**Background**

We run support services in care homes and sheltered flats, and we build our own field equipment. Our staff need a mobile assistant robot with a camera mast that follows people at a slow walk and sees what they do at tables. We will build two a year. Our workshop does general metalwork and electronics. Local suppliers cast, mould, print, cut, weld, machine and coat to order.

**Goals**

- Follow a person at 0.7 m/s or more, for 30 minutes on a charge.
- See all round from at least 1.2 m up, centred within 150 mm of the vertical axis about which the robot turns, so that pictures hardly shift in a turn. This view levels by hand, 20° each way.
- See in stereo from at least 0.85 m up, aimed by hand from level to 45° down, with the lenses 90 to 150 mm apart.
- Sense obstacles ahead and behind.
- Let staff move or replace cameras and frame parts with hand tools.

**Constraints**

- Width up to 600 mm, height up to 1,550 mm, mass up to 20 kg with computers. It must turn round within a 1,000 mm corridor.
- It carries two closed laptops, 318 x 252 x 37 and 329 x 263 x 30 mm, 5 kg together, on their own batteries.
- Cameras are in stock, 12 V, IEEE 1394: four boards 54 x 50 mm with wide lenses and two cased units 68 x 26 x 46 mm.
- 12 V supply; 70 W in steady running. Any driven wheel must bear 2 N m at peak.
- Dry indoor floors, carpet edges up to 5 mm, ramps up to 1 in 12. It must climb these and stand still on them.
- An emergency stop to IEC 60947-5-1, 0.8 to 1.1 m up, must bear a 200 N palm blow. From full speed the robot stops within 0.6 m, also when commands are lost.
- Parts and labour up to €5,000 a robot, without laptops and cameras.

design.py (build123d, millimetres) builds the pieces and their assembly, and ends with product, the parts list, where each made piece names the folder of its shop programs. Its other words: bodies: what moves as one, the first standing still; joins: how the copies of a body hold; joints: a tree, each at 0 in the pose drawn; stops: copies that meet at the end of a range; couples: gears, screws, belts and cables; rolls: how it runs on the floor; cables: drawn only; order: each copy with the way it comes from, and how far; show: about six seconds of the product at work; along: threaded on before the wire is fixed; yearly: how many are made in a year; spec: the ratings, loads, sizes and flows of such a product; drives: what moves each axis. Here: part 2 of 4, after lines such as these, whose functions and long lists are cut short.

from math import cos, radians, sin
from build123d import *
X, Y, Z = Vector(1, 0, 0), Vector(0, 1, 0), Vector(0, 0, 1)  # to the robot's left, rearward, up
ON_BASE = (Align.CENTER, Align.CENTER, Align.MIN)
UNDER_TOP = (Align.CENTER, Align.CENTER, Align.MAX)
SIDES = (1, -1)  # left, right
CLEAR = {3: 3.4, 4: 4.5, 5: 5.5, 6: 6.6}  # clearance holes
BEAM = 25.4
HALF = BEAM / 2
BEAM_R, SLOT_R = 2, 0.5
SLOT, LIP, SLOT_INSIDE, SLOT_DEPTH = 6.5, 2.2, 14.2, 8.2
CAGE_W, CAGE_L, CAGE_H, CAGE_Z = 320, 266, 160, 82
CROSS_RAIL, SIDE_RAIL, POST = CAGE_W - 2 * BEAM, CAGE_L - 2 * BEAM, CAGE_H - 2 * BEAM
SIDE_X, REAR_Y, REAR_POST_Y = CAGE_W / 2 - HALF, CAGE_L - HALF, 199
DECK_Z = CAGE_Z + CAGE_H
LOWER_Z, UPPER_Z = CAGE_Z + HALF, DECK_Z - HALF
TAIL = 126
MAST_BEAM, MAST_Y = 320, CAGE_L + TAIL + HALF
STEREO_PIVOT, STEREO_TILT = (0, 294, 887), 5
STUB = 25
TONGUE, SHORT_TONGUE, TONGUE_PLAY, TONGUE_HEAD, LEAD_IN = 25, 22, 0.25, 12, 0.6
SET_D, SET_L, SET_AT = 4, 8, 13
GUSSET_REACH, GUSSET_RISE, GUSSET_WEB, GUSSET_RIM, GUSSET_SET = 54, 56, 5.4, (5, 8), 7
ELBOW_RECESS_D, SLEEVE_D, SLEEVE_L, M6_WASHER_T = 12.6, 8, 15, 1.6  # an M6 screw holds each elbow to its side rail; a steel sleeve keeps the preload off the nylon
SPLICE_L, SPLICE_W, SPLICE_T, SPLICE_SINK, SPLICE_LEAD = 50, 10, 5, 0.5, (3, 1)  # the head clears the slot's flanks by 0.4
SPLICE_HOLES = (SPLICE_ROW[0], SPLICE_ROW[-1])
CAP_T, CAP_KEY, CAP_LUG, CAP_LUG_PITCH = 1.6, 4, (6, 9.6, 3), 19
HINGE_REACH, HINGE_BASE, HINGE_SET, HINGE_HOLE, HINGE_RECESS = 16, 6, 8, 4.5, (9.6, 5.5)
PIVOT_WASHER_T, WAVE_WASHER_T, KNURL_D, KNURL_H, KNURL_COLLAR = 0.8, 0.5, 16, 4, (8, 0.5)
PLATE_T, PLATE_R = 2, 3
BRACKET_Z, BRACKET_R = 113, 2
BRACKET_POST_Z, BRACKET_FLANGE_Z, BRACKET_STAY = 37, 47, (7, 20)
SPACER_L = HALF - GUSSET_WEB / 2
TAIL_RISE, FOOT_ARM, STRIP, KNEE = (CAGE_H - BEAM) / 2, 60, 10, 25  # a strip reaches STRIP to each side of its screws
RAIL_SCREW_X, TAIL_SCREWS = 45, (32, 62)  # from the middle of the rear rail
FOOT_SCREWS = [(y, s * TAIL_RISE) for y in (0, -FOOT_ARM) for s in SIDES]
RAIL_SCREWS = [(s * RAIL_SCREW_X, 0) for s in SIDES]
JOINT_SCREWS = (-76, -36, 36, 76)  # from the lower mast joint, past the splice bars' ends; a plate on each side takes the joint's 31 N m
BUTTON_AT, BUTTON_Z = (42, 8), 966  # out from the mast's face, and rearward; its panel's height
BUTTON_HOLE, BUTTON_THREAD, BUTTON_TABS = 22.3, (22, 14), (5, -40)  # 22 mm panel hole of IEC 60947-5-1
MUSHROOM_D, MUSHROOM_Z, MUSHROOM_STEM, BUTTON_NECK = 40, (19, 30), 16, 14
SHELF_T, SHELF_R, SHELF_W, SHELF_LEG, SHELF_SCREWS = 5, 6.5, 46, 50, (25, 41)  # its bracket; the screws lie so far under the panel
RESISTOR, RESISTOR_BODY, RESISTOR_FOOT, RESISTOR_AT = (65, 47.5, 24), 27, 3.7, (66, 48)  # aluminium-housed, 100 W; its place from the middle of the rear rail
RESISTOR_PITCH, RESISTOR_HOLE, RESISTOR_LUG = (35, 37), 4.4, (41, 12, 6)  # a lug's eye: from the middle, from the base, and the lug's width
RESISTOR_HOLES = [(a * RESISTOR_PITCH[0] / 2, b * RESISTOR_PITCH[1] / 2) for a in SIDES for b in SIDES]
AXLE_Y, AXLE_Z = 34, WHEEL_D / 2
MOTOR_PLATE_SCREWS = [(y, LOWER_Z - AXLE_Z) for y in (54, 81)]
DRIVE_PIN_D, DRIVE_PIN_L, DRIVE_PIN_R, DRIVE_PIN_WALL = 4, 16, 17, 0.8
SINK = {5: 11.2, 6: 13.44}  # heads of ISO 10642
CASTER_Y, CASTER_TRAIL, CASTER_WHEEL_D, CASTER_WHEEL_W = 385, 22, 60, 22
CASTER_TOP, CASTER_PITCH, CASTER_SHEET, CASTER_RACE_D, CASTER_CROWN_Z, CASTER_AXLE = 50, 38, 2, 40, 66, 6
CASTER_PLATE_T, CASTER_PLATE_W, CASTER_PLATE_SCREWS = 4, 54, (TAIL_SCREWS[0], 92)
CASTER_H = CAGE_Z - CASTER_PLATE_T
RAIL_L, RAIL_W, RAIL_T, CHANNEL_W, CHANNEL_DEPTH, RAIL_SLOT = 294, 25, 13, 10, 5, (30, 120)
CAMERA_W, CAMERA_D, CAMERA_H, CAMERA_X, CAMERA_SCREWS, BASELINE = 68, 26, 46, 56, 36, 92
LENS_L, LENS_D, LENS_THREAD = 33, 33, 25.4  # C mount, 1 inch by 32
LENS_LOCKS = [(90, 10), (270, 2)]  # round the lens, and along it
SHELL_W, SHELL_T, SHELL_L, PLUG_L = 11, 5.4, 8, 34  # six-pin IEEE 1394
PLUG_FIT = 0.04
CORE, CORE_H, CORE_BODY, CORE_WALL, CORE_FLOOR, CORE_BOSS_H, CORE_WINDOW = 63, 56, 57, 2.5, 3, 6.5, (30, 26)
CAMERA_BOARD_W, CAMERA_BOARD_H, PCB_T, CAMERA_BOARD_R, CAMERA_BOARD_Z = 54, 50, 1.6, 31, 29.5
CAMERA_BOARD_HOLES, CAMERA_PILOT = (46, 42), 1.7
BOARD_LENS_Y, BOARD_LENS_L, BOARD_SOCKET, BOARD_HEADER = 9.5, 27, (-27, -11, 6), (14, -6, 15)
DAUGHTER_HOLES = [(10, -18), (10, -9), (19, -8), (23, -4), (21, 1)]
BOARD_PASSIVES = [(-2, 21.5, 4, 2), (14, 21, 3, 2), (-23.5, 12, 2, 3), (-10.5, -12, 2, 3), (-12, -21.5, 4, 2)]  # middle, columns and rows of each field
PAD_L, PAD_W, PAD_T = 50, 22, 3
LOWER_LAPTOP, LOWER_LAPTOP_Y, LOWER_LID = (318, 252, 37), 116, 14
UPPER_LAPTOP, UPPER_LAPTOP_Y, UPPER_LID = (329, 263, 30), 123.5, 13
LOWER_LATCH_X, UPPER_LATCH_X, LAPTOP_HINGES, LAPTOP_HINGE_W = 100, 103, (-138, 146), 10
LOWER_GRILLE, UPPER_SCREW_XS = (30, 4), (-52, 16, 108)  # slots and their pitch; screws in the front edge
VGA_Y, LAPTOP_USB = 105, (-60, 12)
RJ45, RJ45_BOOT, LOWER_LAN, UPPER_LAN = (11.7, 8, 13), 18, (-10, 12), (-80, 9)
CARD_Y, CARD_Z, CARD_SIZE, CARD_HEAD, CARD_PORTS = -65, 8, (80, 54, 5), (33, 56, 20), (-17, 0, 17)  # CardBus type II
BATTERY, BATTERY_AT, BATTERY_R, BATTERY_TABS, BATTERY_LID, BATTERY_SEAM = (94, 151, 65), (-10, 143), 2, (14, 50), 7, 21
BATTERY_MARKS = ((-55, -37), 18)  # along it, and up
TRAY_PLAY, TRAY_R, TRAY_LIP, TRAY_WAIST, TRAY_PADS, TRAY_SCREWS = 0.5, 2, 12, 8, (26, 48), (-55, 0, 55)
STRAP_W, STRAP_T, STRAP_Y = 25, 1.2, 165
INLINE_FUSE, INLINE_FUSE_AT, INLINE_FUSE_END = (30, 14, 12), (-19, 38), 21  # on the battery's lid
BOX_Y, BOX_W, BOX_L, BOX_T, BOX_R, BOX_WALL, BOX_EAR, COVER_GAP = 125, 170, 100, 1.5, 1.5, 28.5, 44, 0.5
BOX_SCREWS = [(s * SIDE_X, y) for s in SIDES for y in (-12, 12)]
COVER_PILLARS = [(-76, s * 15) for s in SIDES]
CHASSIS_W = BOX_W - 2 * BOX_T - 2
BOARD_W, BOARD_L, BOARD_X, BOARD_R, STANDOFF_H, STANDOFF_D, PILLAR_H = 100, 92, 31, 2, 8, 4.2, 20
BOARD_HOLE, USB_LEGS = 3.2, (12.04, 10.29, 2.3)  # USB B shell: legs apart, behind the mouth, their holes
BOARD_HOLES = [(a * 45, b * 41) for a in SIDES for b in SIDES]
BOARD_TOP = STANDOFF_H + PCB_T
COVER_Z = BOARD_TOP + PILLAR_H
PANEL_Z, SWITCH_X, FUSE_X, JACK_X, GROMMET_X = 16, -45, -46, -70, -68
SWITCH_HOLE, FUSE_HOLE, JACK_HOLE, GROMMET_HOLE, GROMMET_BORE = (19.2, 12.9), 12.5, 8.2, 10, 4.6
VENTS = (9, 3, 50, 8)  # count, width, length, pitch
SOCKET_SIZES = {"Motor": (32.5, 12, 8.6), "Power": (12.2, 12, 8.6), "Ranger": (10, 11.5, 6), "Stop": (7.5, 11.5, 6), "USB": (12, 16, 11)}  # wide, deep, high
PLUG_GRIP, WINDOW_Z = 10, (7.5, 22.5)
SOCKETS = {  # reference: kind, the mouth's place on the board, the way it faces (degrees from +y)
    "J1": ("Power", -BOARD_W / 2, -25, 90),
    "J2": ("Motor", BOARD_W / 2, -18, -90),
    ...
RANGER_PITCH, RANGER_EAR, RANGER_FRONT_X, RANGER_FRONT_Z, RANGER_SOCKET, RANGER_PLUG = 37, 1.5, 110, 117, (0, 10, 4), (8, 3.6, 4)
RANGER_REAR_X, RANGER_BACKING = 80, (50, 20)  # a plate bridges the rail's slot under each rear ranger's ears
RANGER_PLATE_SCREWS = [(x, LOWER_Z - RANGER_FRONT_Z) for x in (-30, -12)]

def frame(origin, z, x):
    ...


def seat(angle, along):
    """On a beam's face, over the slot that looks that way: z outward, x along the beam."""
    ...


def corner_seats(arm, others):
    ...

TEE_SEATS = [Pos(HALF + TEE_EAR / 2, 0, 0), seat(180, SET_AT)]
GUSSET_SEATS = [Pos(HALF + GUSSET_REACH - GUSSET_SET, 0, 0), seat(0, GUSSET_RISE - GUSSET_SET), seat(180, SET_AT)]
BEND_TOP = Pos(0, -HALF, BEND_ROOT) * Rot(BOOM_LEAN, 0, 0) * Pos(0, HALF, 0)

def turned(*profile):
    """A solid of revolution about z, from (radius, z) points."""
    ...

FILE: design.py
def make_stereo_lens():
    r = LENS_D / 2
    with BuildPart() as part:
        with BuildSketch(Plane.XZ):
            Polygon(
                (0, -4), (LENS_THREAD / 2, -4), (LENS_THREAD / 2, 0), (r + 1, 0), (r + 1, 4), (r - 1.5, 4), (r - 1.5, 7), (r + 0.5, 7), (r + 0.5, 13), (r - 1, 13), (r - 1, 15),
                (r, 15), (r, LENS_L - 1), (r - 1, LENS_L), (r - 3, LENS_L), (r - 3, LENS_L - 2), (7, LENS_L - 5), (7, LENS_L - 8), (0, LENS_L - 8), align=None,
            )
        revolve(axis=Axis.Z)
        with BuildSketch(Plane.XY.offset(17)):  # grip of the focus ring
            with PolarLocations(r, 24):
                Rectangle(1, 1.6)
        extrude(amount=9, mode=Mode.SUBTRACT)
        with Locations(*[Rot(0, 0, angle) * frame((r, 0, z), X, Z) for angle, z in LENS_LOCKS]):  # heads of the rings' locking screws
            Cylinder(1.5, 2.5, align=ON_BASE)
            with Locations((0, 0, 2.5)):
                Box(3, 0.5, 1.2, mode=Mode.SUBTRACT)
    return part.part


def glass(diameter, height):
    with BuildPart() as part:
        with BuildSketch(Plane.XZ):
            with BuildLine():
                Polyline((0, height), (0, 0), (diameter / 2, 0), (diameter / 2, height / 2))
                RadiusArc((diameter / 2, height / 2), (0, height), -(diameter**2 + height**2) / (4 * height))
            make_face()
        revolve(axis=Axis.Z)
    return part.part


def make_firewire_plug():
    """The shell enters toward -z; x is its wide side."""
    with BuildPart() as part:
        for z, width, thickness in ((2, 16, 10), (15, 16, 10), (20, 10, 9)):  # the grip and its tapered shoulder
            with BuildSketch(Plane.XY.offset(z)):
                RectangleRounded(width, thickness, 3)
        loft(ruled=True)
        with Locations((0, 0, 9)), GridLocations(0, 10, 1, 2):  # thumb fields
            Box(8, 0.8, 9, mode=Mode.SUBTRACT)
        with Locations((0, 0, -SHELL_L)):
            Box(SHELL_W, SHELL_T + PLUG_FIT, SHELL_L + 2, align=ON_BASE)
        with Locations((0, 0, 20)):
            Cylinder(3.2, PLUG_L - 20, align=ON_BASE)
        for k in range(3):  # strain relief
            with Locations((0, 0, 21.5 + 4.5 * k)):
                Cylinder(4.6 - 0.4 * k, 3)
    return part.part


HEAD_FACES = [Rot(0, 0, a) * frame((0, -CAMERA_BOARD_R, CAMERA_BOARD_Z), -Y, X) for a in (270, 0, 90, 180)]  # in the order of the chain
BOARD_PORT = frame(BOARD_SOCKET, -X, Y)


def make_head_core():
    with BuildPart() as part:
        Box(CORE_BODY, CORE_BODY, CORE_H, align=ON_BASE)
        Box(CORE, CORE, CORE_FLOOR, align=ON_BASE)
        with GridLocations(CORE - 4, CORE - 4, 2, 2):
            Box(4, 4, CORE_H, align=ON_BASE)
        with Locations((0, 0, CORE_FLOOR)):
            Box(CORE_BODY - 2 * CORE_WALL, CORE_BODY - 2 * CORE_WALL, CORE_H, align=ON_BASE, mode=Mode.SUBTRACT)
        Box(BEAM + 6, CAP_LUG[1] + 6, CORE_BOSS_H, align=ON_BASE)
        with GridLocations(CAP_LUG_PITCH, 0, 2, 1):
            Box(*[size + 2 * TONGUE_PLAY for size in CAP_LUG], align=ON_BASE, mode=Mode.SUBTRACT)
        Hole(CLEAR[6] / 2)
        with Locations(*HEAD_FACES):
            Box(*CORE_WINDOW, 8, align=UNDER_TOP, mode=Mode.SUBTRACT)
            with GridLocations(*CAMERA_BOARD_HOLES, 2, 2):
                Cylinder(2.8, CAMERA_BOARD_R - CORE_BODY / 2, align=UNDER_TOP)
                Cylinder(CAMERA_PILOT / 2, 6, align=UNDER_TOP, mode=Mode.SUBTRACT)
    return part.part


# Board camera: origin at the middle of the board's back, lens toward +z


def make_camera_board():
    deck = BOARD_HEADER[2]
    with BuildPart() as part:
        with BuildSketch():
            RectangleRounded(CAMERA_BOARD_W, CAMERA_BOARD_H, 2)
            with GridLocations(*CAMERA_BOARD_HOLES, 2, 2):
                Circle(1.2, mode=Mode.SUBTRACT)
        extrude(amount=PCB_T)
        for x, y, columns, rows in BOARD_PASSIVES:
            with Locations((x, y, PCB_T)), GridLocations(3, 2.5, columns, rows):
                Box(2, 1.25, 0.8, align=ON_BASE)
        with Locations((14, -13, 0)):  # daughter board on its pin strip
            Box(4, 16, deck, align=ON_BASE)
        with BuildSketch(Plane.XY.offset(deck)):
            Polygon((7, -25), (27, -25), (27, 4), (13, 4), (13, -1), (7, -7), align=None)
            with Locations((CAMERA_BOARD_HOLES[0] / 2, -CAMERA_BOARD_HOLES[1] / 2)):
                Circle(3, mode=Mode.SUBTRACT)
            with Locations(*DAUGHTER_HOLES):
                Circle(0.7, mode=Mode.SUBTRACT)
        extrude(amount=-1.2)
    return part.part


def make_board_lens():  # M12 x 0.5 lens in its holder
    with BuildPart() as part:
        with BuildSketch(Plane.XZ):
            tip = BOARD_LENS_L
            Polygon((0, PCB_T), (8, PCB_T), (8, 15), (6, 15), (6, tip - 5), (10, tip - 3), (10, tip), (8.5, tip), (4, tip - 2), (4, tip - 3), (0, tip - 3), align=None)
        revolve(axis=Axis.Z)
        with Locations((0, 0, PCB_T)):
            Box(17, 17, 5, align=ON_BASE)
    return part.part


def make_board_socket():
    with BuildPart() as part:
        Box(SHELL_W + 2, 2 * (BOARD_SOCKET[2] - PCB_T), SHELL_L + 4, align=UNDER_TOP)
        Box(SHELL_W, SHELL_T, SHELL_L, align=UNDER_TOP, mode=Mode.SUBTRACT)
    return part.part


def block(length, width, height, edge=0.3):
    with BuildPart() as part:
        Box(length, width, height, align=ON_BASE)
        chamfer(part.faces().sort_by(Axis.Z)[-1].edges(), edge)
    return part.part


def make_link_plug():
    with BuildPart() as part:
        Box(SHELL_W, SHELL_T + PLUG_FIT, SHELL_L, align=UNDER_TOP)
        Box(SHELL_W + 1, SHELL_T + 1, 3, align=ON_BASE)
    return part.part


# ---------------------------------------------------------------- laptops (origin under the middle of the base) and battery


def laptop_base(size, lid):
    width, length, height = size[0], size[1], size[2] - lid
    with BuildPart() as part:
        with BuildSketch(Plane.YZ):
            Polygon((12 - length / 2, 0), (length / 2 - 2, 0), (length / 2, 2), (length / 2, height), (2 - length / 2, height), (2 - length / 2, height - 7), align=None)
        extrude(amount=width / 2 - 1, both=True)
        fillet(part.edges().filter_by(Axis.Z), 3)
        with Locations((width / 2 - 1, -35, height / 2)):  # seam round the drive bay
            Box(1, 128, 11, mode=Mode.SUBTRACT)
            Box(1, 126, 9)
            with Locations((0, 12, -1)):  # its eject button
                Box(1, 12, 4, mode=Mode.SUBTRACT)
                Box(1, 11, 3)
        with Locations(*[(1 - width / 2, 65 + 4 * k, height / 2) for k in range(10)]):  # fan outlet
            Box(6, 2, 9, mode=Mode.SUBTRACT)
        with Locations((width / 2 - 1, 55, height / 2)):
            Box(16, 13, 5.5, mode=Mode.SUBTRACT)
    return part.part


def laptop_lid(size, lid, latches):
    width, length, height = size
    with BuildPart() as part:
        with BuildSketch(Plane.XY.offset(height - lid)):
            RectangleRounded(width, length, 4)
        extrude(amount=lid)
        chamfer(part.faces().sort_by(Axis.Z)[-1].edges(), 1.2)
        with Locations(*[(x, -length / 2, height - lid / 2 - 0.5) for x in latches]):
            Box(30, 4, 7, mode=Mode.SUBTRACT)
    return part.part


LOWER_LAN_PORT, UPPER_LAN_PORT = (frame((x, size[1] / 2, z), Y, X) for (x, z), size in ((LOWER_LAN, LOWER_LAPTOP), (UPPER_LAN, UPPER_LAPTOP)))


def make_lower_base():
    base = laptop_base(LOWER_LAPTOP, LOWER_LID)
    with BuildPart() as part:
        add(base)
        with Locations(frame((LAPTOP_USB[0], LOWER_LAPTOP[1] / 2, LAPTOP_USB[1]), Y, X)):  # USB A
            Box(12, 4.5, 9, align=UNDER_TOP, mode=Mode.SUBTRACT)
        with Locations((0, 6 - LOWER_LAPTOP[1] / 2, 8)), GridLocations(LOWER_GRILLE[1], 0, LOWER_GRILLE[0], 1):  # grille in the front bevel
            Box(1.5, 6, 8, mode=Mode.SUBTRACT)
        with Locations(LOWER_LAN_PORT):
            Box(*RJ45, align=UNDER_TOP, mode=Mode.SUBTRACT)
    return part.part


def make_lower_lid():
    lid = laptop_lid(LOWER_LAPTOP, LOWER_LID, (-LOWER_LATCH_X, LOWER_LATCH_X))
    with BuildPart() as part:
        add(lid)
        with Locations((0, -LOWER_LAPTOP[1] / 2, LOWER_LAPTOP[2] - 5)):
            Box(42, 1.5, 5, mode=Mode.SUBTRACT)
    return part.part


def make_upper_base():
    width, length, height = UPPER_LAPTOP[0], UPPER_LAPTOP[1], UPPER_LAPTOP[2] - UPPER_LID
    base = laptop_base(UPPER_LAPTOP, UPPER_LID)
    with BuildPart() as part:
        add(base)
        with BuildSketch(Plane.YZ.offset(width / 2 - 5)):  # the long-life battery
            with Locations((length / 2 + 9.2, 13)):
                RectangleRounded(18, 20, 7)
            with Locations((length / 2, 10)):
                Rectangle(12, 12)
        extrude(amount=-210)
        with Locations((-width / 2, CARD_Y, CARD_Z)):
            Box(2 * CARD_SIZE[0], *CARD_SIZE[1:], align=ON_BASE, mode=Mode.SUBTRACT)
        with Locations(*[(width / 2 - 14 - 4 * k, -length / 2, height - 3.5) for k in range(5)]):  # speaker
            Box(2, 8, 3, mode=Mode.SUBTRACT)
        with Locations((18 - width / 2, 2 - length / 2, height - 3.5)):  # infrared window
            Box(16, 1.6, 4.5, mode=Mode.SUBTRACT)
        with Locations(*[frame((x, 2 - length / 2, height - 3.5), -Y, X) for x in UPPER_SCREW_XS]):  # sunk screw heads
            Hole(2, 1.5)
            with Locations((0, 0, -1.5)):
                Cylinder(1.6, 1, align=ON_BASE)
        with Locations(UPPER_LAN_PORT):
            Box(*RJ45, align=UNDER_TOP, mode=Mode.SUBTRACT)
    return part.part


def make_upper_lid():
    width, length, height = UPPER_LAPTOP
    lid = laptop_lid(UPPER_LAPTOP, UPPER_LID, (UPPER_LATCH_X,))
    with BuildPart() as part:
        add(lid)
        with Locations((-48, -length / 2, height - UPPER_LID)):  # finger notch
            Box(44, 4, 12, mode=Mode.SUBTRACT)
        with Locations(*[(x, length / 2, height) for x in LAPTOP_HINGES]):
            Box(LAPTOP_HINGE_W, 18, 2 * UPPER_LID, mode=Mode.SUBTRACT)
    return part.part


def latch_slider(length, grooves):
    slider = block(length, 5, 2.5)
    with BuildPart() as part:
        add(slider)
        with Locations((0, 0, 2.5)), GridLocations(2.4, 0, grooves, 1):
            Box(1, 5, 1, mode=Mode.SUBTRACT)
    return part.part


def make_vga_socket():
    with BuildPart() as part:
        Box(31, 11, 0.8, align=ON_BASE)
        with BuildSketch():
            Trapezoid(17, 8, 80)
            with GridLocations(25, 0, 2, 1):
                RegularPolygon(2.6, 6)
        extrude(amount=4)
        with Locations((0, 0, 4)):
            with GridLocations(25, 0, 2, 1):
                Hole(1.2, 3)
    return part.part


CARD_SOCKETS = [frame((-CARD_HEAD[0] - 1, y, CARD_HEAD[2] / 2 - 3), -X, Z) for y in CARD_PORTS]
CARD_JACK = frame((-CARD_HEAD[0] / 2, CARD_HEAD[1] / 2, 3), Y, X)


def make_firewire_card():
    """Origin at the mouth of the laptop's slot."""
    with BuildPart() as part:
        with Locations((-1, 0, -3)):
            Box(*CARD_HEAD, align=(Align.MAX, Align.CENTER, Align.MIN))
        fillet(part.edges().filter_by(Axis.Y).group_by(Axis.Z)[-1].sort_by(Axis.X)[-1], 8)
        with Locations((-1, 0, 0)):
            Box(CARD_SIZE[0] + 1, CARD_SIZE[1] + PLUG_FIT, CARD_SIZE[2], align=(Align.MIN, Align.CENTER, Align.MIN))
        with Locations(*CARD_SOCKETS):
            Box(SHELL_W, SHELL_T, SHELL_L, align=UNDER_TOP, mode=Mode.SUBTRACT)
        with Locations(CARD_JACK):
            Hole(3.5 / 2, 9)
        with Locations((-12, 0, CARD_HEAD[2] - 3)):  # window of its lamp
            Hole(1.5, 1)
    return part.part


def make_barrel_plug():
    barrel = (3.5 + PLUG_FIT) / 2
    return turned((0, -9), (barrel, -9), (barrel, 0), (3.5, 0), (3.5, 14), (2, 20), (0, 20))


def make_laptop_plug():  # USB A
    with BuildPart() as part:
        Box(12, 4.5 + PLUG_FIT, 9, align=UNDER_TOP)
        Box(16, 8, 20, align=ON_BASE)
    return part.part


def make_network_plug():  # RJ45 in its boot
    width, height, nose = RJ45
    with BuildPart() as part:
        Box(width + 2, height + 2, RJ45_BOOT, align=ON_BASE)
        chamfer(part.faces().sort_by(Axis.Z)[-1].edges(), 2)
        Box(width, height + PLUG_FIT, nose, align=UNDER_TOP)
    return part.part


BATTERY_TERMINALS = [frame((-BATTERY[0] / 2, 14 - BATTERY[1] / 2, z), -X, Y) for z in BATTERY_TABS]


def battery_block(keep):
    """As it lies, with its lid and tabs toward -x."""
    with BuildPart() as part:
        Box(*BATTERY, align=ON_BASE)
        fillet(part.edges(), BATTERY_R)
        split(bisect_by=Plane.YZ.offset(BATTERY_LID - BATTERY[0] / 2), keep=keep)
    return part.part


def make_battery():
    case = battery_block(Keep.TOP)
    with BuildPart() as part:
        add(case)
        with BuildSketch(Plane.YZ.offset(BATTERY_SEAM - BATTERY[0] / 2)):
            with Locations((0, BATTERY[2] / 2)):
                Rectangle(BATTERY[1], BATTERY[2])
                RectangleRounded(BATTERY[1] - 1.2, BATTERY[2] - 1.2, BATTERY_R, mode=Mode.SUBTRACT)
        extrude(amount=1, mode=Mode.SUBTRACT)
        with Locations(*[(BATTERY[0] / 2, y, BATTERY_MARKS[1]) for y in BATTERY_MARKS[0]]):  # moulded recesses in its bottom
            Box(1.6, 6, 12, mode=Mode.SUBTRACT)
    return part.part


def make_battery_lid():
    lid = battery_block(Keep.BOTTOM)
    with BuildPart() as part:
        add(lid)
        with Locations(*BATTERY_TERMINALS):  # 4.8 tabs
            Box(4.8, 0.8, 8, align=ON_BASE)
    return part.part


def make_tab_receptacle():
    with BuildPart() as part:
        Box(7, 4, 15, align=ON_BASE)
        Box(4.8, 0.8 - PLUG_FIT, 8, align=ON_BASE, mode=Mode.SUBTRACT)
    return part.part


def make_battery_fuse():  # in-line holder with its cap
    length, width, height = INLINE_FUSE
    with BuildPart() as part:
        Box(length, width, height, align=ON_BASE)
        with Locations((0, width / 2, 1)):
            Box(length - 10, 12, height - 2, align=(Align.CENTER, Align.MIN, Align.MIN))
        fillet(part.edges().filter_by(Axis.Z), 1.5)
        with Locations(frame((0, 0, height / 2), X, Y)):
            Cylinder(3, 2 * INLINE_FUSE_END)
    return part.part


def make_battery_strap():  # round the battery, its tray and the lower spine
    left, right = (BATTERY_AT[0] + s * (BATTERY[0] / 2 - BATTERY_R) for s in SIDES)
    low, foot = BEAM + PLATE_T + PAD_T + BATTERY_R, HALF - BEAM_R
    high = low + BATTERY[2] - 2 * BATTERY_R
    with BuildSketch() as girth:
        Polygon((foot, BEAM_R), (left, low), (left, high), (right, high), (right, low), (-foot, BEAM_R), align=None)
    inside, outside = (offset(girth.sketch, BEAM_R + t) for t in (0, STRAP_T))
    with BuildPart() as part:
        with BuildSketch(Plane.XZ):
            add(outside)
            add(inside, mode=Mode.SUBTRACT)
        extrude(amount=STRAP_W / 2, both=True)
    return part.part


# ---------------------------------------------------------------- control box (z = 0 is against the spine, +z hangs down)

WINDOW_H, WINDOW_MID = WINDOW_Z[1] - WINDOW_Z[0], sum(WINDOW_Z) / 2
BOARD_STANDOFFS = [(BOARD_X + x, y) for x, y in BOARD_HOLES]
STANDOFFS, COVER_SCREWS = BOARD_STANDOFFS + COVER_PILLARS, BOARD_STANDOFFS[:2] + COVER_PILLARS  # the cover's screws lie beside the battery


def window(*references):
    """Middle and width of the opening for a row of sockets, along their edge of the board."""
    ends = [(BOARD_X + x if turn in (0, 180) else y) + s * (SOCKET_SIZES[kind][0] / 2 + 2) for kind, x, y, turn in map(SOCKETS.get, references) for s in SIDES]
    return (min(ends) + max(ends)) / 2, max(ends) - min(ends)


def chassis_wall(rear):
    """What is cut out of a wall: x along it, y its height."""
    with BuildSketch() as holes:
        for middle, width in (window("J5"), window("J4", "J6", "J7", "J10")) if rear else (window("J8", "J9", "J12"),):
            with Locations((middle, WINDOW_MID)):
                RectangleRounded(width, WINDOW_H, 1)
        for x, diameter in ((FUSE_X, FUSE_HOLE), (GROMMET_X, GROMMET_HOLE)) if rear else ((JACK_X, JACK_HOLE),):
            with Locations((x, PANEL_Z)):
                Circle(diameter / 2)
        if not rear:
            with Locations((SWITCH_X, PANEL_Z)):
                Rectangle(*SWITCH_HOLE)
    return holes.sketch


def channel(width, height):
    """The section of a sheet bent to a U, outside sizes."""
    with BuildSketch() as section:
        for inset, mode in ((0, Mode.ADD), (BOX_T, Mode.SUBTRACT)):
            with Locations((0, height)):
                RectangleRounded(width - 2 * inset, 2 * (height - inset), BOX_R + BOX_T - inset, mode=mode)
        Rectangle(width, height, align=(Align.CENTER, Align.MIN), mode=Mode.INTERSECT)
    return section.sketch


def chassis_ears():
    with BuildSketch() as strip:
        RectangleRounded(2 * (SIDE_X + STRIP), BOX_EAR, PLATE_R)
        with Locations(*BOX_SCREWS):
            Circle(CLEAR[5] / 2, mode=Mode.SUBTRACT)
    return strip.sketch


def make_box_chassis():
    section, rear, front, strip = channel(BOX_L, BOX_WALL), chassis_wall(True), chassis_wall(False), chassis_ears()
    with BuildPart() as part:
        with BuildSketch(Plane.YZ):
            add(section)
        extrude(amount=CHASSIS_W / 2, both=True)
        for holes, way in ((rear, Y), (front, -Y)):
            with BuildSketch(Plane.XZ):
                add(holes)
            extrude(amount=BOX_L, dir=way, mode=Mode.SUBTRACT)
        extrude(strip, amount=BOX_T)
        with Locations(*STANDOFFS):
            Hole(STANDOFF_D / 2)
    return part.part


def cover_floor():
    with BuildSketch() as holes:
        with Locations(*COVER_SCREWS):
            Circle(CLEAR[3] / 2)
        with Locations((BOARD_X, 0)):
            with GridLocations(VENTS[3], 0, VENTS[0], 1):
                SlotOverall(VENTS[2], VENTS[1], rotation=90)
    return holes.sketch


def make_box_cover():
    bottom = COVER_Z + BOX_T
    section, floor, (middle, width) = channel(BOX_W, COVER_Z - COVER_GAP), cover_floor(), window("J2", "J3")
    with BuildPart() as part:
        with BuildSketch(Plane((0, 0, bottom), x_dir=X, z_dir=Y)):
            add(section)
        extrude(amount=BOX_L / 2, both=True)
        extrude(floor, amount=bottom, dir=Z, mode=Mode.SUBTRACT)
        with BuildSketch(Plane.YZ):
            with Locations((middle, WINDOW_MID)):
                RectangleRounded(width, WINDOW_H, 1)
        extrude(amount=BOX_W, mode=Mode.SUBTRACT)
    return part.part


def make_controller_board():
    with BuildPart() as part:
        with BuildSketch():
            RectangleRounded(BOARD_W, BOARD_L, BOARD_R)
            with Locations(*BOARD_HOLES):
                Circle(BOARD_HOLE / 2, mode=Mode.SUBTRACT)
            with Locations((SOCKETS["J5"][1], BOARD_L / 2 - USB_LEGS[1])):
                with GridLocations(USB_LEGS[0], 0, 2, 1):
                    Circle(USB_LEGS[2] / 2, mode=Mode.SUBTRACT)
        extrude(amount=PCB_T)
    return part.part


def socket(kind):
    """Stands on the board with its mouth at y = 0, facing +y; the rib keys the plug."""
    # Its pins, which are soldered through the board, aren't drawn
    width, depth, height = SOCKET_SIZES[kind]
    with BuildPart() as part:
        Box(width, depth, height, align=(Align.CENTER, Align.MAX, Align.MIN))
        with Locations((0, 0, height / 2)):
            Box(width - 2, 16, height - 2, mode=Mode.SUBTRACT)
        with Locations((width / 2 - 1.5, -4, height - 1.5)):
            Box(1, 8, 1)
    return part.part


def plug(kind):
    width, depth, height = SOCKET_SIZES[kind]
    with BuildPart() as part:
        with Locations((0, 0, height / 2)):
            Box(width - 2, 16, height - 2 + PLUG_FIT)
            Box(width, PLUG_GRIP, height - 1, align=(Align.CENTER, Align.MIN, Align.CENTER))
        with Locations((width / 2 - 1.5, -4, height - 1.5)):
            Box(1, 8, 1 + PLUG_FIT, mode=Mode.SUBTRACT)
    return part.part


def make_main_switch():
    width, height = SWITCH_HOLE
    with BuildPart() as part:
        Box(21, 15, 2, align=ON_BASE)
        Box(width - 0.2, height - 0.2, 11, align=UNDER_TOP)
        with BuildSketch(Plane.XZ):
            Polygon((-8, 2), (8, 2), (8, 5), (0, 3), (-8, 2.5), align=None)
            for s in SIDES:  # snap barbs
                Polygon(*[(s * x, z) for x, z in ((width / 2 - 1, -BOX_T), (width / 2 - 1, -8), (width / 2 + 0.5, -BOX_T))][::s], align=None)
        extrude(amount=4.5, both=True)
        with GridLocations(7, 0, 2, 1):
            Box(0.8, 4.8, 17, align=UNDER_TOP)
    return part.part

def make_fuse_holder():
    r = FUSE_HOLE / 2 - 0.1
    with BuildPart() as part:
        with BuildSketch(Plane.XZ):
            Polygon((0, -28), (r - 1, -28), (r - 1, -8), (r + 0.5, -BOX_T), (r, -BOX_T), (r, 0), (7.5, 0), (7.5, 2), (5.5, 2), (5.5, 7), (0, 7), align=None)
        revolve(axis=Axis.Z)
        with GridLocations(6, 0, 2, 1):
            Box(0.8, 4.8, 34, align=UNDER_TOP)
        with Locations((0, 0, 7)):
            Box(8, 1.2, 3, mode=Mode.SUBTRACT)
    return part.part


def make_charge_socket():
    return turned((0, -13), (3.25, -13), (3.25, -8), (4, -8), (4, 0), (5, 0), (5, 2), (2.9, 2), (2.9, -7), (1, -7), (1, 1), (0, 1))


def make_grommet():  # closes on the two supply leads as it snaps into the wall
    r, bore = GROMMET_HOLE / 2, GROMMET_BORE / 2
    return turned((bore, -BOX_T - 4), (r - 1, -BOX_T - 4), (r + 0.6, -BOX_T), (r, -BOX_T), (r, 0), (r + 1.5, 0), (r + 1.5, 2), (bore, 2))


def make_stop_button():
    """Collar, threaded barrel and the contact's two tabs; z = 0 is the panel's face."""
    r, threaded, (pitch, end) = BUTTON_THREAD[0] / 2, BUTTON_THREAD[1], BUTTON_TABS
    bore, travel = MUSHROOM_STEM / 2, MUSHROOM_Z[0] - BUTTON_NECK
    with BuildPart() as part:
        with BuildSketch(Plane.XZ):
            Polygon(
                (0, end + 7), (r - 1, end + 7), (r - 1, -threaded), (r, -threaded), (r, 0), (MUSHROOM_D / 2 + 3, 0), (MUSHROOM_D / 2 + 3, 1.5), (r + 4, 1.5),
                (r + 3, BUTTON_NECK), (bore, BUTTON_NECK), (bore, -travel), (0, -travel), align=None,
            )
        revolve(axis=Axis.Z)
        with GridLocations(2 * pitch, 0, 2, 1):
            Box(0.8, 2.8, -end, align=UNDER_TOP)
    return part.part


def make_stop_mushroom():
    under, top = MUSHROOM_Z
    with BuildPart() as part:
        with Locations((0, 0, under)):
            Cylinder(MUSHROOM_D / 2, top - under, align=ON_BASE)
        fillet(part.edges().sort_by(Axis.Z)[-1], 7)
        Cylinder(MUSHROOM_STEM / 2, under, align=ON_BASE)
    return part.part


def make_brake_resistor():
    """Finned housing on two feet, with a solder lug at each end; z = 0 is its base."""
    (length, width, height), (eye, middle, lug) = RESISTOR, RESISTOR_LUG
    with BuildPart() as part:
        with BuildSketch(Plane.YZ):
            Rectangle(RESISTOR_BODY, height, align=(Align.CENTER, Align.MIN))
            Rectangle(width, RESISTOR_FOOT, align=(Align.CENTER, Align.MIN))
            with Locations((0, height)), GridLocations(4, 0, 6, 1):
                Rectangle(2, 4, mode=Mode.SUBTRACT)
            with Locations((0, height / 2 + 2)), GridLocations(RESISTOR_BODY, 4, 2, 4):
                Rectangle(5, 2, mode=Mode.SUBTRACT)
        extrude(amount=length / 2, both=True)
        with BuildSketch(Plane.XZ):
            with Locations((0, middle)):
                SlotCenterToCenter(2 * eye, lug)
                with GridLocations(2 * eye, 0, 2, 1):
                    Circle(1.1, mode=Mode.SUBTRACT)
        extrude(amount=0.5, both=True)
        with Locations(frame((0, 0, middle), X, Y)):  # the element's potted ends
            Cylinder(8, length + 4)
        with Locations(*RESISTOR_HOLES):
            Hole(RESISTOR_HOLE / 2)
    return part.part


RANGER_PORT = frame(RANGER_SOCKET, Y, X)


def make_ranger():
    with BuildPart() as part:
        with BuildSketch():
            SlotCenterToCenter(RANGER_PITCH, 7.5)
            with GridLocations(RANGER_PITCH, 0, 2, 1):
                Circle(1.6, mode=Mode.SUBTRACT)
        extrude(amount=RANGER_EAR)
        Box(29.5, 13, 7, align=ON_BASE)
        Box(29.5, 8.4, 13.5, align=ON_BASE)
        with Locations((0, 0, 13.5)):  # emitter and receiver windows
            with GridLocations(19, 0, 2, 1):
                Hole(3, 1.5)
        with Locations(RANGER_PORT):
            Box(10, 5, 4, align=UNDER_TOP)
            Box(*RANGER_PLUG, align=UNDER_TOP, mode=Mode.SUBTRACT)
    return part.part


def make_sensor_plug():
    width, height, length = RANGER_PLUG
    with BuildPart() as part:
        Box(width, height + PLUG_FIT, 2 * length)
    return part.part


# ---------------------------------------------------------------- fasteners


def screw(d, length, head_d, head_h, key):
    """Button or pan head, with its drive recess."""
    with BuildPart() as part:
        with BuildSketch(Plane.XZ):
            with BuildLine():
                Polyline((0.3 * head_d, head_h), (0, head_h), (0, -length), (0.38 * d, -length), (d / 2, 0.12 * d - length), (d / 2, 0), (head_d / 2, 0), (head_d / 2, 0.2 * head_h))
                RadiusArc((head_d / 2, 0.2 * head_h), (0.3 * head_d, head_h), -head_d / 2)
            make_face()
        revolve(axis=Axis.Z)
        with BuildSketch(Plane.XY.offset(head_h)):
            RegularPolygon(key / 2, 6, major_radius=False)
        extrude(amount=-0.6 * head_h, mode=Mode.SUBTRACT)
    return part.part


def button_screw(d, length):  # ISO 7380
    return screw(d, length, *{3: (5.7, 1.65, 2), 4: (7.6, 2.2, 2.5), 5: (9.5, 2.75, 3), 6: (10.5, 3.3, 4)}[d])


def socketed(body, key, depth):
    with BuildPart() as part:
        add(body)
        with BuildSketch():
            RegularPolygon(key / 2, 6, major_radius=False)
        extrude(amount=-depth, mode=Mode.SUBTRACT)
    return part.part


def set_screw(d):  # ISO 4026
    return socketed(turned((0, -SET_L), (0.38 * d, -SET_L), (d / 2, 0.12 * d - SET_L), (d / 2, 0), (0, 0)), d / 2, 0.6 * d)


def sunk_screw(d, length, key):  # ISO 10642
    return socketed(turned((0, -length), (d / 2 - 0.5, -length), (d / 2, 0.5 - length), (d / 2, (d - SINK[d]) / 2), (SINK[d] / 2, 0), (0, 0)), key, 0.4 * d)


def make_camera_screw():  # 2.2 x 6.5, thread-forming
    return turned((0, -6.5), (0.2, -6.5), (1.1, -4.7), (1.1, 0), (2.1, 0), (2.1, 1), (1.4, 1.8), (0, 1.8))


def nut(d, across, height, insert=0):
    with BuildPart() as part:
        with BuildSketch():
            RegularPolygon(across / 2, 6, major_radius=False)
        extrude(amount=height)
        if insert:
            with Locations((0, 0, height)):
                Cone(0.47 * across, 0.4 * across, insert, align=ON_BASE)
        Hole(d / 2)
    return part.part


def make_knurled_nut():  # the flat type, DIN 467 M4
    collar, step = KNURL_COLLAR
    with BuildPart() as part:
        Cylinder(collar / 2, step, align=ON_BASE)
        with BuildSketch(Plane.XY.offset(step)):
            Circle(KNURL_D / 2)
            with PolarLocations(KNURL_D / 2, 24, start_angle=7.5):
                Rectangle(0.6, 0.6, rotation=45, mode=Mode.SUBTRACT)
        extrude(amount=KNURL_H - step)
        Hole(4 / 2)
    return part.part


def make_drive_pin():  # ISO 8752: 4.4 when free, and drawn as its hole has closed it
    outside, inside, lead = DRIVE_PIN_D / 2 + 0.01, DRIVE_PIN_D / 2 - DRIVE_PIN_WALL, 0.7
    with BuildPart() as part:
        with BuildSketch(Plane.XZ):
            Polygon((inside, 0), (outside - 0.25, 0), (outside, lead), (outside, DRIVE_PIN_L - lead), (outside - 0.25, DRIVE_PIN_L), (inside, DRIVE_PIN_L), align=None)
        revolve(axis=Axis.Z, revolution_arc=350)
    return part.part


T_NUT_X, T_NUT_Z, T_NUT_BALL = (-6, 9), (-0.8, -6.7), (6, 3.5)  # the sprung ball's place and diameter


def t_nut(d):
    """In its slot under the beam's face z = 0; it slides along x, and stays where it is left, since its ball presses on the slot's floor."""
    flank = [(SLOT / 2 - 0.15, T_NUT_Z[0]), (SLOT / 2 - 0.15, -LIP), (6, -LIP), (6, -4.4), (3.9, T_NUT_Z[1])]
    with BuildPart() as part:
        with BuildSketch(Plane.YZ.offset(T_NUT_X[0])):
            Polygon(*reversed(flank), *[(-u, z) for u, z in flank], align=None)
        extrude(amount=T_NUT_X[1] - T_NUT_X[0], dir=X)
        with Locations((T_NUT_BALL[0], 0, T_NUT_BALL[1] / 2 - SLOT_DEPTH - PLUG_FIT / 2)):
            Sphere(T_NUT_BALL[1] / 2)
        Hole(d / 2)
    return part.part


def make_pillar():  # M3 male-female hexagon pillar
    with BuildPart() as part:
        with BuildSketch():
            RegularPolygon(5.5 / 2, 6, major_radius=False)
        extrude(amount=PILLAR_H)
        Cylinder(3 / 2, 6, align=UNDER_TOP)
        with Locations((0, 0, PILLAR_H)):
            Hole(3 / 2, 8)
    return part.part


TIE_R, TIE_WIRE = 15, 0.5


def make_wire_tie():
    """A loop of hook-up wire through a plate's eye, which is at the origin, with its twisted tail."""
    with BuildPart() as part:
        with Locations((TIE_R, 0, 0)):
            Torus(TIE_R, TIE_WIRE)
        for tilt in (80, 105):
            with Locations(Pos(2 * TIE_R, 0, 0) * Rot(0, tilt, 0)):
                Cylinder(0.9 * TIE_WIRE, TIE_R + tilt / 10, align=ON_BASE)
    return part.part


# ---------------------------------------------------------------- where each copy goes, in the order of assembly

PLACES, JOINS = {}, []


def copy(piece, place):
    PLACES.setdefault(piece, []).append(place)
    return f"{piece}-{len(PLACES[piece])}"


def put(copies, way, travel=40):
    return [{"put": [copies] if isinstance(copies, str) else list(copies), "from": [round(v, 6) for v in way], "travel": travel}]


def fit(piece, place, travel=30):
    """A screw, nut or plug that comes along its own z axis."""
    return put(copy(piece, place), Plane(place).z_dir, travel)


def group(name, steps, way, travel):
    return [{"group": name, "steps": steps}] + put("@" + name, way, travel)


def wound(name):
    return [{"put": [name], "in_place": "wound"}]


def last(piece):
    return f"{piece}-{len(PLACES[piece])}"


def copies_in(steps):
    return [c for step in steps for c in (copies_in(step["steps"]) if "group" in step else step["put"]) if not c.startswith("@")]


def tighten(*seats, piece="Tongue screw"):
    """Set screws, driven down onto the floor of the slot."""
    return [step for s in seats for step in fit(piece, s * Pos(0, 0, SET_L - SLOT_DEPTH), 20)]


def bolt(piece, seats, thickness):
    return [step for s in seats for step in fit(piece, s * Pos(0, 0, thickness))]


def t_nuts(seats, way, travel, piece="T-nut M5"):
    return [step for s in seats for step in put(copy(piece, s), way, travel)]


def connector(piece, place, seats, way, travel):
    """A tee or gusset, slid along its rail and locked there."""
    return put(copy(piece, place), way, travel) + tighten(place * seats[0])


def splice(place, angles):
    """Bars across the butt joint at place: the steps before and after the next beam goes on."""
    bars = [place * seat(a, 0) for a in angles]
    before = [step for b in bars for step in put(copy("Splice bar", b * Pos(0, 0, -SPLICE_SINK)), Z, 40) + tighten(b * Pos(SPLICE_HOLES[0], 0, 0), piece="Set screw")]
    return before, tighten(*[b * Pos(SPLICE_HOLES[1], 0, 0) for b in bars], piece="Set screw")


def corner_place(s, y, z, up):
    inboard = -s * X
    if y == REAR_Y:
        return frame((s * SIDE_X, y, z), inboard.cross(Y), -Y)
    return frame((s * SIDE_X, y, z), up, inboard if inboard.cross(Y).dot(up) > 0 else Y)


def corner_screws(s, y, z, arm, *others):
    return tighten(*[Pos(s * SIDE_X, y, z) * place for place in corner_seats(arm, others)])


def tee_at(y, z, toward):
    return frame(Vector(0, y, z) + toward * HALF, toward, -X)


def rectangle(z, up, into_front, into_sides, into_rear):
    """The upper or lower frame with its spine; up points to the posts. The other arguments load the slots before they close."""
    front_tee, rear_tee = tee_at(HALF, z, Y), tee_at(REAR_Y, z, -Y)

    def cross_rail(y, tees, piece, lengthwise, loads):
        steps = [{"put": [copy("Cross rail", frame((-CROSS_RAIL / 2, y, z), X, Y))]}]
        for place in tees:
            steps += connector("Tee", place, TEE_SEATS, X, CROSS_RAIL)
        steps += loads
        for s in SIDES:
            steps += put(copy(piece, corner_place(s, y, z, up)), s * X) + corner_screws(s, y, z, -s * X, lengthwise, up)
        return steps

    steps = cross_rail(HALF, (front_tee, tee_at(HALF, z, up)), "Corner", Y, into_front)
    for s in SIDES:
        steps += put(copy("Side rail", frame((s * SIDE_X, BEAM, z), Y, X)), Y) + corner_screws(s, HALF, z, Y, -s * X, up)
    steps += put(copy("Side rail", frame((0, BEAM, z), Y, X)), Y) + tighten(front_tee * TEE_SEATS[1]) + into_sides
    steps += group(f"rear rail at {z:.0f}", cross_rail(REAR_Y, (rear_tee, tee_at(REAR_Y, z, Y)), "Elbow", -Y, into_rear), Y, 40)
    for s in SIDES:
        end = frame((s * SIDE_X, CAGE_L - BEAM, z), Y, X)
        steps += fit("Elbow sleeve", end) + bolt("Washer M6", [end], SLEEVE_L) + bolt("Screw M6x25", [end], SLEEVE_L + M6_WASHER_T)
        steps += corner_screws(s, REAR_Y, z, -Y, -s * X, up)
    return steps + tighten(rear_tee * TEE_SEATS[1])


MOTORS = {s: frame((s * CAGE_W / 2, AXLE_Y, AXLE_Z), s * X, Y) for s in SIDES}
MOTOR_SEATS = {s: [frame((s * CAGE_W / 2, AXLE_Y + y, LOWER_Z), s * X, Y) for y, _ in MOTOR_PLATE_SCREWS] for s in SIDES}
POST_GUSSETS = {s: frame((s * SIDE_X, REAR_POST_Y, LOWER_Z + HALF), Z, -Y) for s in SIDES}
POST_TEES = {s: frame((s * SIDE_X, REAR_POST_Y, UPPER_Z - HALF), -Z, -Y) for s in SIDES}
POST_SEATS = {
    s: [frame((s * CAGE_W / 2, REAR_POST_Y, BRACKET_Z + BRACKET_POST_Z), s * X, Z), frame((s * SIDE_X, REAR_POST_Y + HALF, BRACKET_Z + BRACKET_FLANGE_Z), Y, Z)]
    for s in SIDES
}
BOX = Pos(0, BOX_Y, UPPER_Z - HALF) * Rot(0, 180, 0)
BOX_SEATS = [BOX * frame((x, y, 0), Z, Y) for x, y in BOX_SCREWS]
BOARD = BOX * Pos(BOARD_X, 0, STANDOFF_H)
SOCKET_PLACES = {ref: BOARD * Pos(x, y, PCB_T) * Rot(0, 0, turn) for ref, (_, x, y, turn) in SOCKETS.items()}
SWITCH, JACK = (BOX * frame((x, -BOX_L / 2, PANEL_Z), -Y, X) for x in (SWITCH_X, JACK_X))
FUSE, GROMMET = (BOX * frame((x, BOX_L / 2, PANEL_Z), Y, X) for x in (FUSE_X, GROMMET_X))
SHELF = frame((-HALF, MAST_Y + BUTTON_AT[1], BUTTON_Z), Z, -X)
SHELF_SEATS = [frame((-HALF, MAST_Y, BUTTON_Z - drop), -X, Z) for drop in SHELF_SCREWS[::-1]]
BUTTON = SHELF * Pos(BUTTON_AT[0], 0, 0)
BRAKE = frame((RESISTOR_AT[0], REAR_Y + RESISTOR_AT[1], DECK_Z), -Z, X)
FRONT_RANGERS = [frame((s * RANGER_FRONT_X, BEAM, RANGER_FRONT_Z), -Y, X) for s in SIDES]
RANGER_SEATS = {s: [frame((s * (RANGER_FRONT_X + x), BEAM, LOWER_Z), Y, -s * X) for x, _ in RANGER_PLATE_SCREWS] for s in SIDES}
REAR_RANGERS = [frame((s * RANGER_REAR_X, CAGE_L, LOWER_Z), Y, -X) for s in SIDES]
TRAY = Pos(*BATTERY_AT, LOWER_Z + HALF)
TRAY_SEATS = [TRAY * frame((-BATTERY_AT[0], y, 0), Z, Y) for y in TRAY_SCREWS]
BATTERY_PLACE = TRAY * Pos(0, 0, PLATE_T + PAD_T)
FUSE_PAD = BATTERY_PLACE * frame((-BATTERY[0] / 2, *INLINE_FUSE_AT), -X, Y)
CASTER_SEATS = [frame((x, REAR_Y, CAGE_Z), -Z, X) for x, _ in RAIL_SCREWS] + [frame((0, REAR_Y + y, CAGE_Z), -Z, Y) for y in CASTER_PLATE_SCREWS]
TAIL_SEATS = [frame((x, REAR_Y, DECK_Z), Z, X) for x, _ in RAIL_SCREWS] + [frame((0, REAR_Y + y, DECK_Z), Z, Y) for y in TAIL_SCREWS]
FOOT_SEATS = {s: [frame((s * HALF, MAST_Y + y, LOWER_Z + TAIL_RISE + z), s * X, Y if y else Z) for y, z in sorted(FOOT_SCREWS)] for s in SIDES}
MAST = Pos(0, MAST_Y, CAGE_Z)
JOINT_SEATS = {s: [frame((s * HALF, MAST_Y, CAGE_Z + MAST_BEAM + z), s * X, Z) for z in JOINT_SCREWS] for s in SIDES}
BEND = MAST * Pos(0, 0, 3 * MAST_BEAM)
BOOM = BEND * BEND_TOP
BOOM_END = BOOM * Pos(0, 0, MAST_BEAM + HINGE_REACH)
STEREO_FRAME, HEAD_FRAME = Pos(*STEREO_PIVOT) * Rot(STEREO_TILT, 0, 0), Pos(BOOM_END.position)
ON_STUB = Pos(0, 0, HINGE_REACH + STUB + CAP_T)
CAMERAS = {s: STEREO_FRAME * ON_STUB * Pos(s * CAMERA_X, 0, RAIL_T + CAMERA_H / 2) * Rot(0, 90 - 90 * s, 0) for s in SIDES}
HEAD_CAMERAS = [HEAD_FRAME * ON_STUB * face for face in HEAD_FACES]
LOWER_PLACE = Pos(0, LOWER_LAPTOP_Y, DECK_Z + PAD_T)
UPPER_PLACE = Pos(0, UPPER_LAPTOP_Y, DECK_Z + 2 * PAD_T + LOWER_LAPTOP[2])
CARD = UPPER_PLACE * Pos(-UPPER_LAPTOP[0] / 2, CARD_Y, CARD_Z)
LAPTOP_PORT = LOWER_PLACE * frame((LAPTOP_USB[0], LOWER_LAPTOP[1] / 2, LAPTOP_USB[1]), Y, X)
LAN_PORTS = {"Lower base-1": LOWER_PLACE * LOWER_LAN_PORT, "Upper base-1": UPPER_PLACE * UPPER_LAN_PORT}


def ears(place):
    return [place * Pos(s * RANGER_PITCH / 2, 0, 0) for s in SIDES]


def ranger(place, screw):
    steps = fit("Ranger", place, 20) + bolt(screw, ears(place), RANGER_EAR) + fit("Sensor plug", place * RANGER_PORT, 10)
    JOINS.append([last("Sensor plug"), last("Ranger"), "press"])  # held by its contact springs, and pulled by hand
    return steps


def lower_frame():
    front, loads = [], t_nuts(TRAY_SEATS, Y, SIDE_RAIL, "T-nut M3")
    for s in SIDES:
        front += t_nuts(RANGER_SEATS[s], s * X, CROSS_RAIL)
        loads += t_nuts(MOTOR_SEATS[s], Y, SIDE_RAIL) + connector("Gusset", POST_GUSSETS[s], GUSSET_SEATS, Y, SIDE_RAIL)
    rear = t_nuts(ears(REAR_RANGERS[0]), X, CROSS_RAIL, "T-nut M3")
    rear += t_nuts(ears(REAR_RANGERS[1])[::-1], -X, CROSS_RAIL, "T-nut M3")
    steps = rectangle(LOWER_Z, Z, front, loads, rear + t_nuts(CASTER_SEATS[1::-1], X, CROSS_RAIL))
    for s, place in zip(SIDES, FRONT_RANGERS):
        unit = [{"put": [copy("Ranger plate", place * Pos(0, 0, -PLATE_T / 2) * Rot(0, 90 - 90 * s, 0) * Pos(0, 0, -PLATE_T / 2))]}]
        for ear in ears(place):
            unit += fit("Clinch nut", ear * Pos(0, 0, -PLATE_T) * Rot(180, 0, 0), 8)
            JOINS.append([last("Clinch nut"), last("Ranger plate"), "press"])
        steps += group(f"front ranger at {s * RANGER_FRONT_X}", unit + ranger(place, "Screw M3x6"), Y, 30) + bolt("Screw M5x8", RANGER_SEATS[s], PLATE_T)
    return steps


def posts():
    steps, foot = [], LOWER_Z + HALF
    for s in SIDES:
        steps += put(copy("Post", Pos(s * SIDE_X, REAR_POST_Y, foot)), Z, 70) + tighten(*[POST_GUSSETS[s] * p for p in GUSSET_SEATS[1:]])
        steps += t_nuts(POST_SEATS[s], Z, POST)
    steps += put(copy("Half post", Pos(0, HALF, foot)), Z) + tighten(tee_at(HALF, LOWER_Z, Z) * TEE_SEATS[1])
    before, after = splice(Pos(0, HALF, foot + POST / 2), (90, 270))
    steps += before + put(copy("Half post", Pos(0, HALF, foot + POST / 2)), Z) + after
    for s in SIDES:
        steps += put(copy("Post", Pos(s * SIDE_X, HALF, foot)), Z) + corner_screws(s, HALF, LOWER_Z, Z, -s * X, Y)
    return steps


def brackets():
    steps = []
    for s, piece in zip(SIDES, ("Left bracket", "Right bracket")):
        stay = frame((s * (SIDE_X + GUSSET_WEB / 2), REAR_POST_Y - HALF - BRACKET_STAY[0], BRACKET_Z + BRACKET_STAY[1]), s * X, Y)
        steps += fit("Spacer", stay) + put(copy(piece, Pos(s * CAGE_W / 2, REAR_POST_Y + HALF, BRACKET_Z)), s * X) + bolt("Screw M5x8", POST_SEATS[s], PLATE_T)
        steps += bolt("Screw M5x25", [stay], SPACER_L + PLATE_T) + fit("Nut M5", stay * Pos(0, 0, -GUSSET_WEB) * Rot(180, 0, 0))
    return steps


def pad(place, under, over):
    name = copy("Pad", place)
    JOINS.extend([[name, under, "glue"], [name, over, "glue"]])  # two self-adhesive halves that part by hand, drawn as one
    return put(name, Plane(place).z_dir, 20)


def battery():
    steps = fit("Battery tray", TRAY) + bolt("Screw M3x8", TRAY_SEATS, PLATE_T)
    for x, y in ((a * TRAY_PADS[0], b * TRAY_PADS[1]) for a in SIDES for b in SIDES):
        steps += pad(TRAY * Pos(x, y, PLATE_T) * Rot(0, 0, 90), "Battery tray-1", "Battery-1")
    steps += put([copy("Battery", BATTERY_PLACE), copy("Battery lid", BATTERY_PLACE)], Z, 150) + wound(copy("Battery strap", Pos(0, STRAP_Y, CAGE_Z)))
    JOINS.extend([["Battery strap-1", "Battery-1", "tie"], ["Battery strap-1", "Side rail-3", "tie"]])
    for piece, terminal in zip(("Minus receptacle", "Tab receptacle"), BATTERY_TERMINALS):
        steps += fit(piece, BATTERY_PLACE * terminal, 15)
        JOINS.append([last(piece), "Battery lid-1", "press"])  # a sprung contact that pulls off by hand
    return steps + pad(FUSE_PAD, "Battery lid-1", "Battery fuse-1") + bolt("Battery fuse", [FUSE_PAD], PAD_T)


def plug_in(ref):
    name = copy(SOCKETS[ref][0] + " plug", SOCKET_PLACES[ref])
    JOINS.append([name, name.replace("plug", "socket"), "press"])  # held by its contact springs, and pulled by hand
    return put(name, Plane(SOCKET_PLACES[ref]).y_dir, 12)


def on_floor(points):
    return [BOX * Pos(x, y, 0) for x, y in points]


def control_box():
    """Built, closed and tested on the bench; it is bolted up by its ears, and comes out sideways between the posts."""
    chassis = copy("Box chassis", BOX)
    steps = [{"put": [chassis]}]
    for x, y in STANDOFFS:
        steps += put(copy("Standoff", BOX * Pos(x, y, 0)), Z, 15)
        JOINS.append([last("Standoff"), chassis, "press"])
    steps += fit("Charge socket", JACK) + fit("Socket nut", JACK * Pos(0, 0, -BOX_T) * Rot(180, 0, 0), 15) + fit("Fuse holder", FUSE, 40) + fit("Main switch", SWITCH)
    steps += fit("Grommet", GROMMET, 10)
    JOINS.extend([["Fuse holder-1", chassis, "snap"], ["Main switch-1", chassis, "snap"], ["Grommet-1", chassis, "snap"]])

    board = [{"put": [copy("Controller board", BOARD)]}]
    for ref, (kind, *_) in SOCKETS.items():
        board += fit(kind + " socket", SOCKET_PLACES[ref], 15)
        JOINS.append([last(kind + " socket"), "Controller board-1", "solder"])
    steps += group("controller", board, -Z, 40) + bolt("Screw M3x6", on_floor(BOARD_STANDOFFS[2:]), BOARD_TOP) + bolt("Pillar washer", on_floor(COVER_PILLARS), STANDOFF_H)
    steps += bolt("Pillar", on_floor(COVER_SCREWS), BOARD_TOP) + plug_in("J1")
    steps += put(copy("Box cover", BOX), -Z) + bolt("Screw M3x6", on_floor(COVER_SCREWS), COVER_Z + BOX_T)
    return group("control box", steps, -Z, 40) + bolt("Screw M5x8", BOX_SEATS, BOX_T) + [step for ref in list(SOCKETS)[1:] for step in plug_in(ref)]


def upper_frame():
    loads = t_nuts(BOX_SEATS, Y, SIDE_RAIL) + [step for s in SIDES for step in connector("Tee", POST_TEES[s], TEE_SEATS, Y, SIDE_RAIL)]
    steps = group("deck", rectangle(UPPER_Z, -Z, [], loads, t_nuts(TAIL_SEATS[1::-1], X, CROSS_RAIL)) + control_box(), Z, 60)
    for s in SIDES:
        steps += corner_screws(s, HALF, UPPER_Z, -Z, -s * X, Y) + tighten(POST_TEES[s] * TEE_SEATS[1])
    return steps + tighten(tee_at(HALF, UPPER_Z, -Z) * TEE_SEATS[1])


def tail_and_caster():
    steps, caster = [], Pos(0, CASTER_Y, 0)
    for z in (LOWER_Z, UPPER_Z):
        steps += put(copy("Tail", frame((0, CAGE_L, z), Y, X)), Y) + tighten(tee_at(REAR_Y, z, Y) * TEE_SEATS[1])
    for place in REAR_RANGERS:
        steps += fit("Ranger backing", place, 20) + ranger(place * Pos(0, 0, PLATE_T), "Screw M3x8")
    tee, gusset = (frame((0, MAST_Y - HALF, z), -Y, Z) for z in (LOWER_Z, UPPER_Z))
    foot = [{"put": [copy("Mast beam", MAST)]}] + connector("Tee", tee, TEE_SEATS, -Z, 50) + connector("Gusset", gusset, GUSSET_SEATS, Z, MAST_BEAM)
    steps += t_nuts(CASTER_SEATS[2:] + TAIL_SEATS[2:] + FOOT_SEATS[1][:2] + FOOT_SEATS[-1][:2], Y, TAIL)
    steps += group("mast foot", foot, Y, 70) + tighten(tee * TEE_SEATS[1], *[gusset * p for p in GUSSET_SEATS[1:]])
    sink = [{"put": [copy("Tail plate", Pos(0, REAR_Y, DECK_Z))]}] + fit("Brake resistor", BRAKE)  # on heat-sink paste
    for hole in (BRAKE * Pos(x, y, 0) for x, y in RESISTOR_HOLES):
        sink += bolt("Screw M4x12", [hole], RESISTOR_FOOT) + bolt("Nut M4", [hole * Rot(180, 0, 0)], PLATE_T)
    steps += group("brake", sink, Z, 50) + bolt("Screw M5x8", TAIL_SEATS, PLATE_T)
    for s in SIDES:
        place = frame((s * (HALF + PLATE_T / 2) - PLATE_T / 2, MAST_Y, LOWER_Z + TAIL_RISE), X, Y)
        steps += t_nuts(FOOT_SEATS[s][2:], Z, MAST_BEAM) + put(copy("Foot plate", place), s * X) + bolt("Screw M5x8", FOOT_SEATS[s], PLATE_T)

    wheel = caster * frame((0, CASTER_TRAIL, CASTER_WHEEL_D / 2), X, Y)
    unit = [{"put": [copy("Caster plate", Pos(0, REAR_Y, CASTER_H))]}]
    unit += put([copy("Caster top", caster), copy("Caster fork", caster), copy("Caster wheel", wheel)], -Z, 20)
    for hole in (caster * Pos(a * CASTER_PITCH / 2, b * CASTER_PITCH / 2, CAGE_Z) for a in SIDES for b in SIDES):
        unit += fit("Screw M4x12", hole) + fit("Nut M4", hole * Pos(0, 0, -CASTER_PLATE_T - CASTER_SHEET) * Rot(180, 0, 0), 10)
    return steps + group("caster", unit, -Z, 20) + bolt("Screw M5x10", CASTER_SEATS, CASTER_PLATE_T)
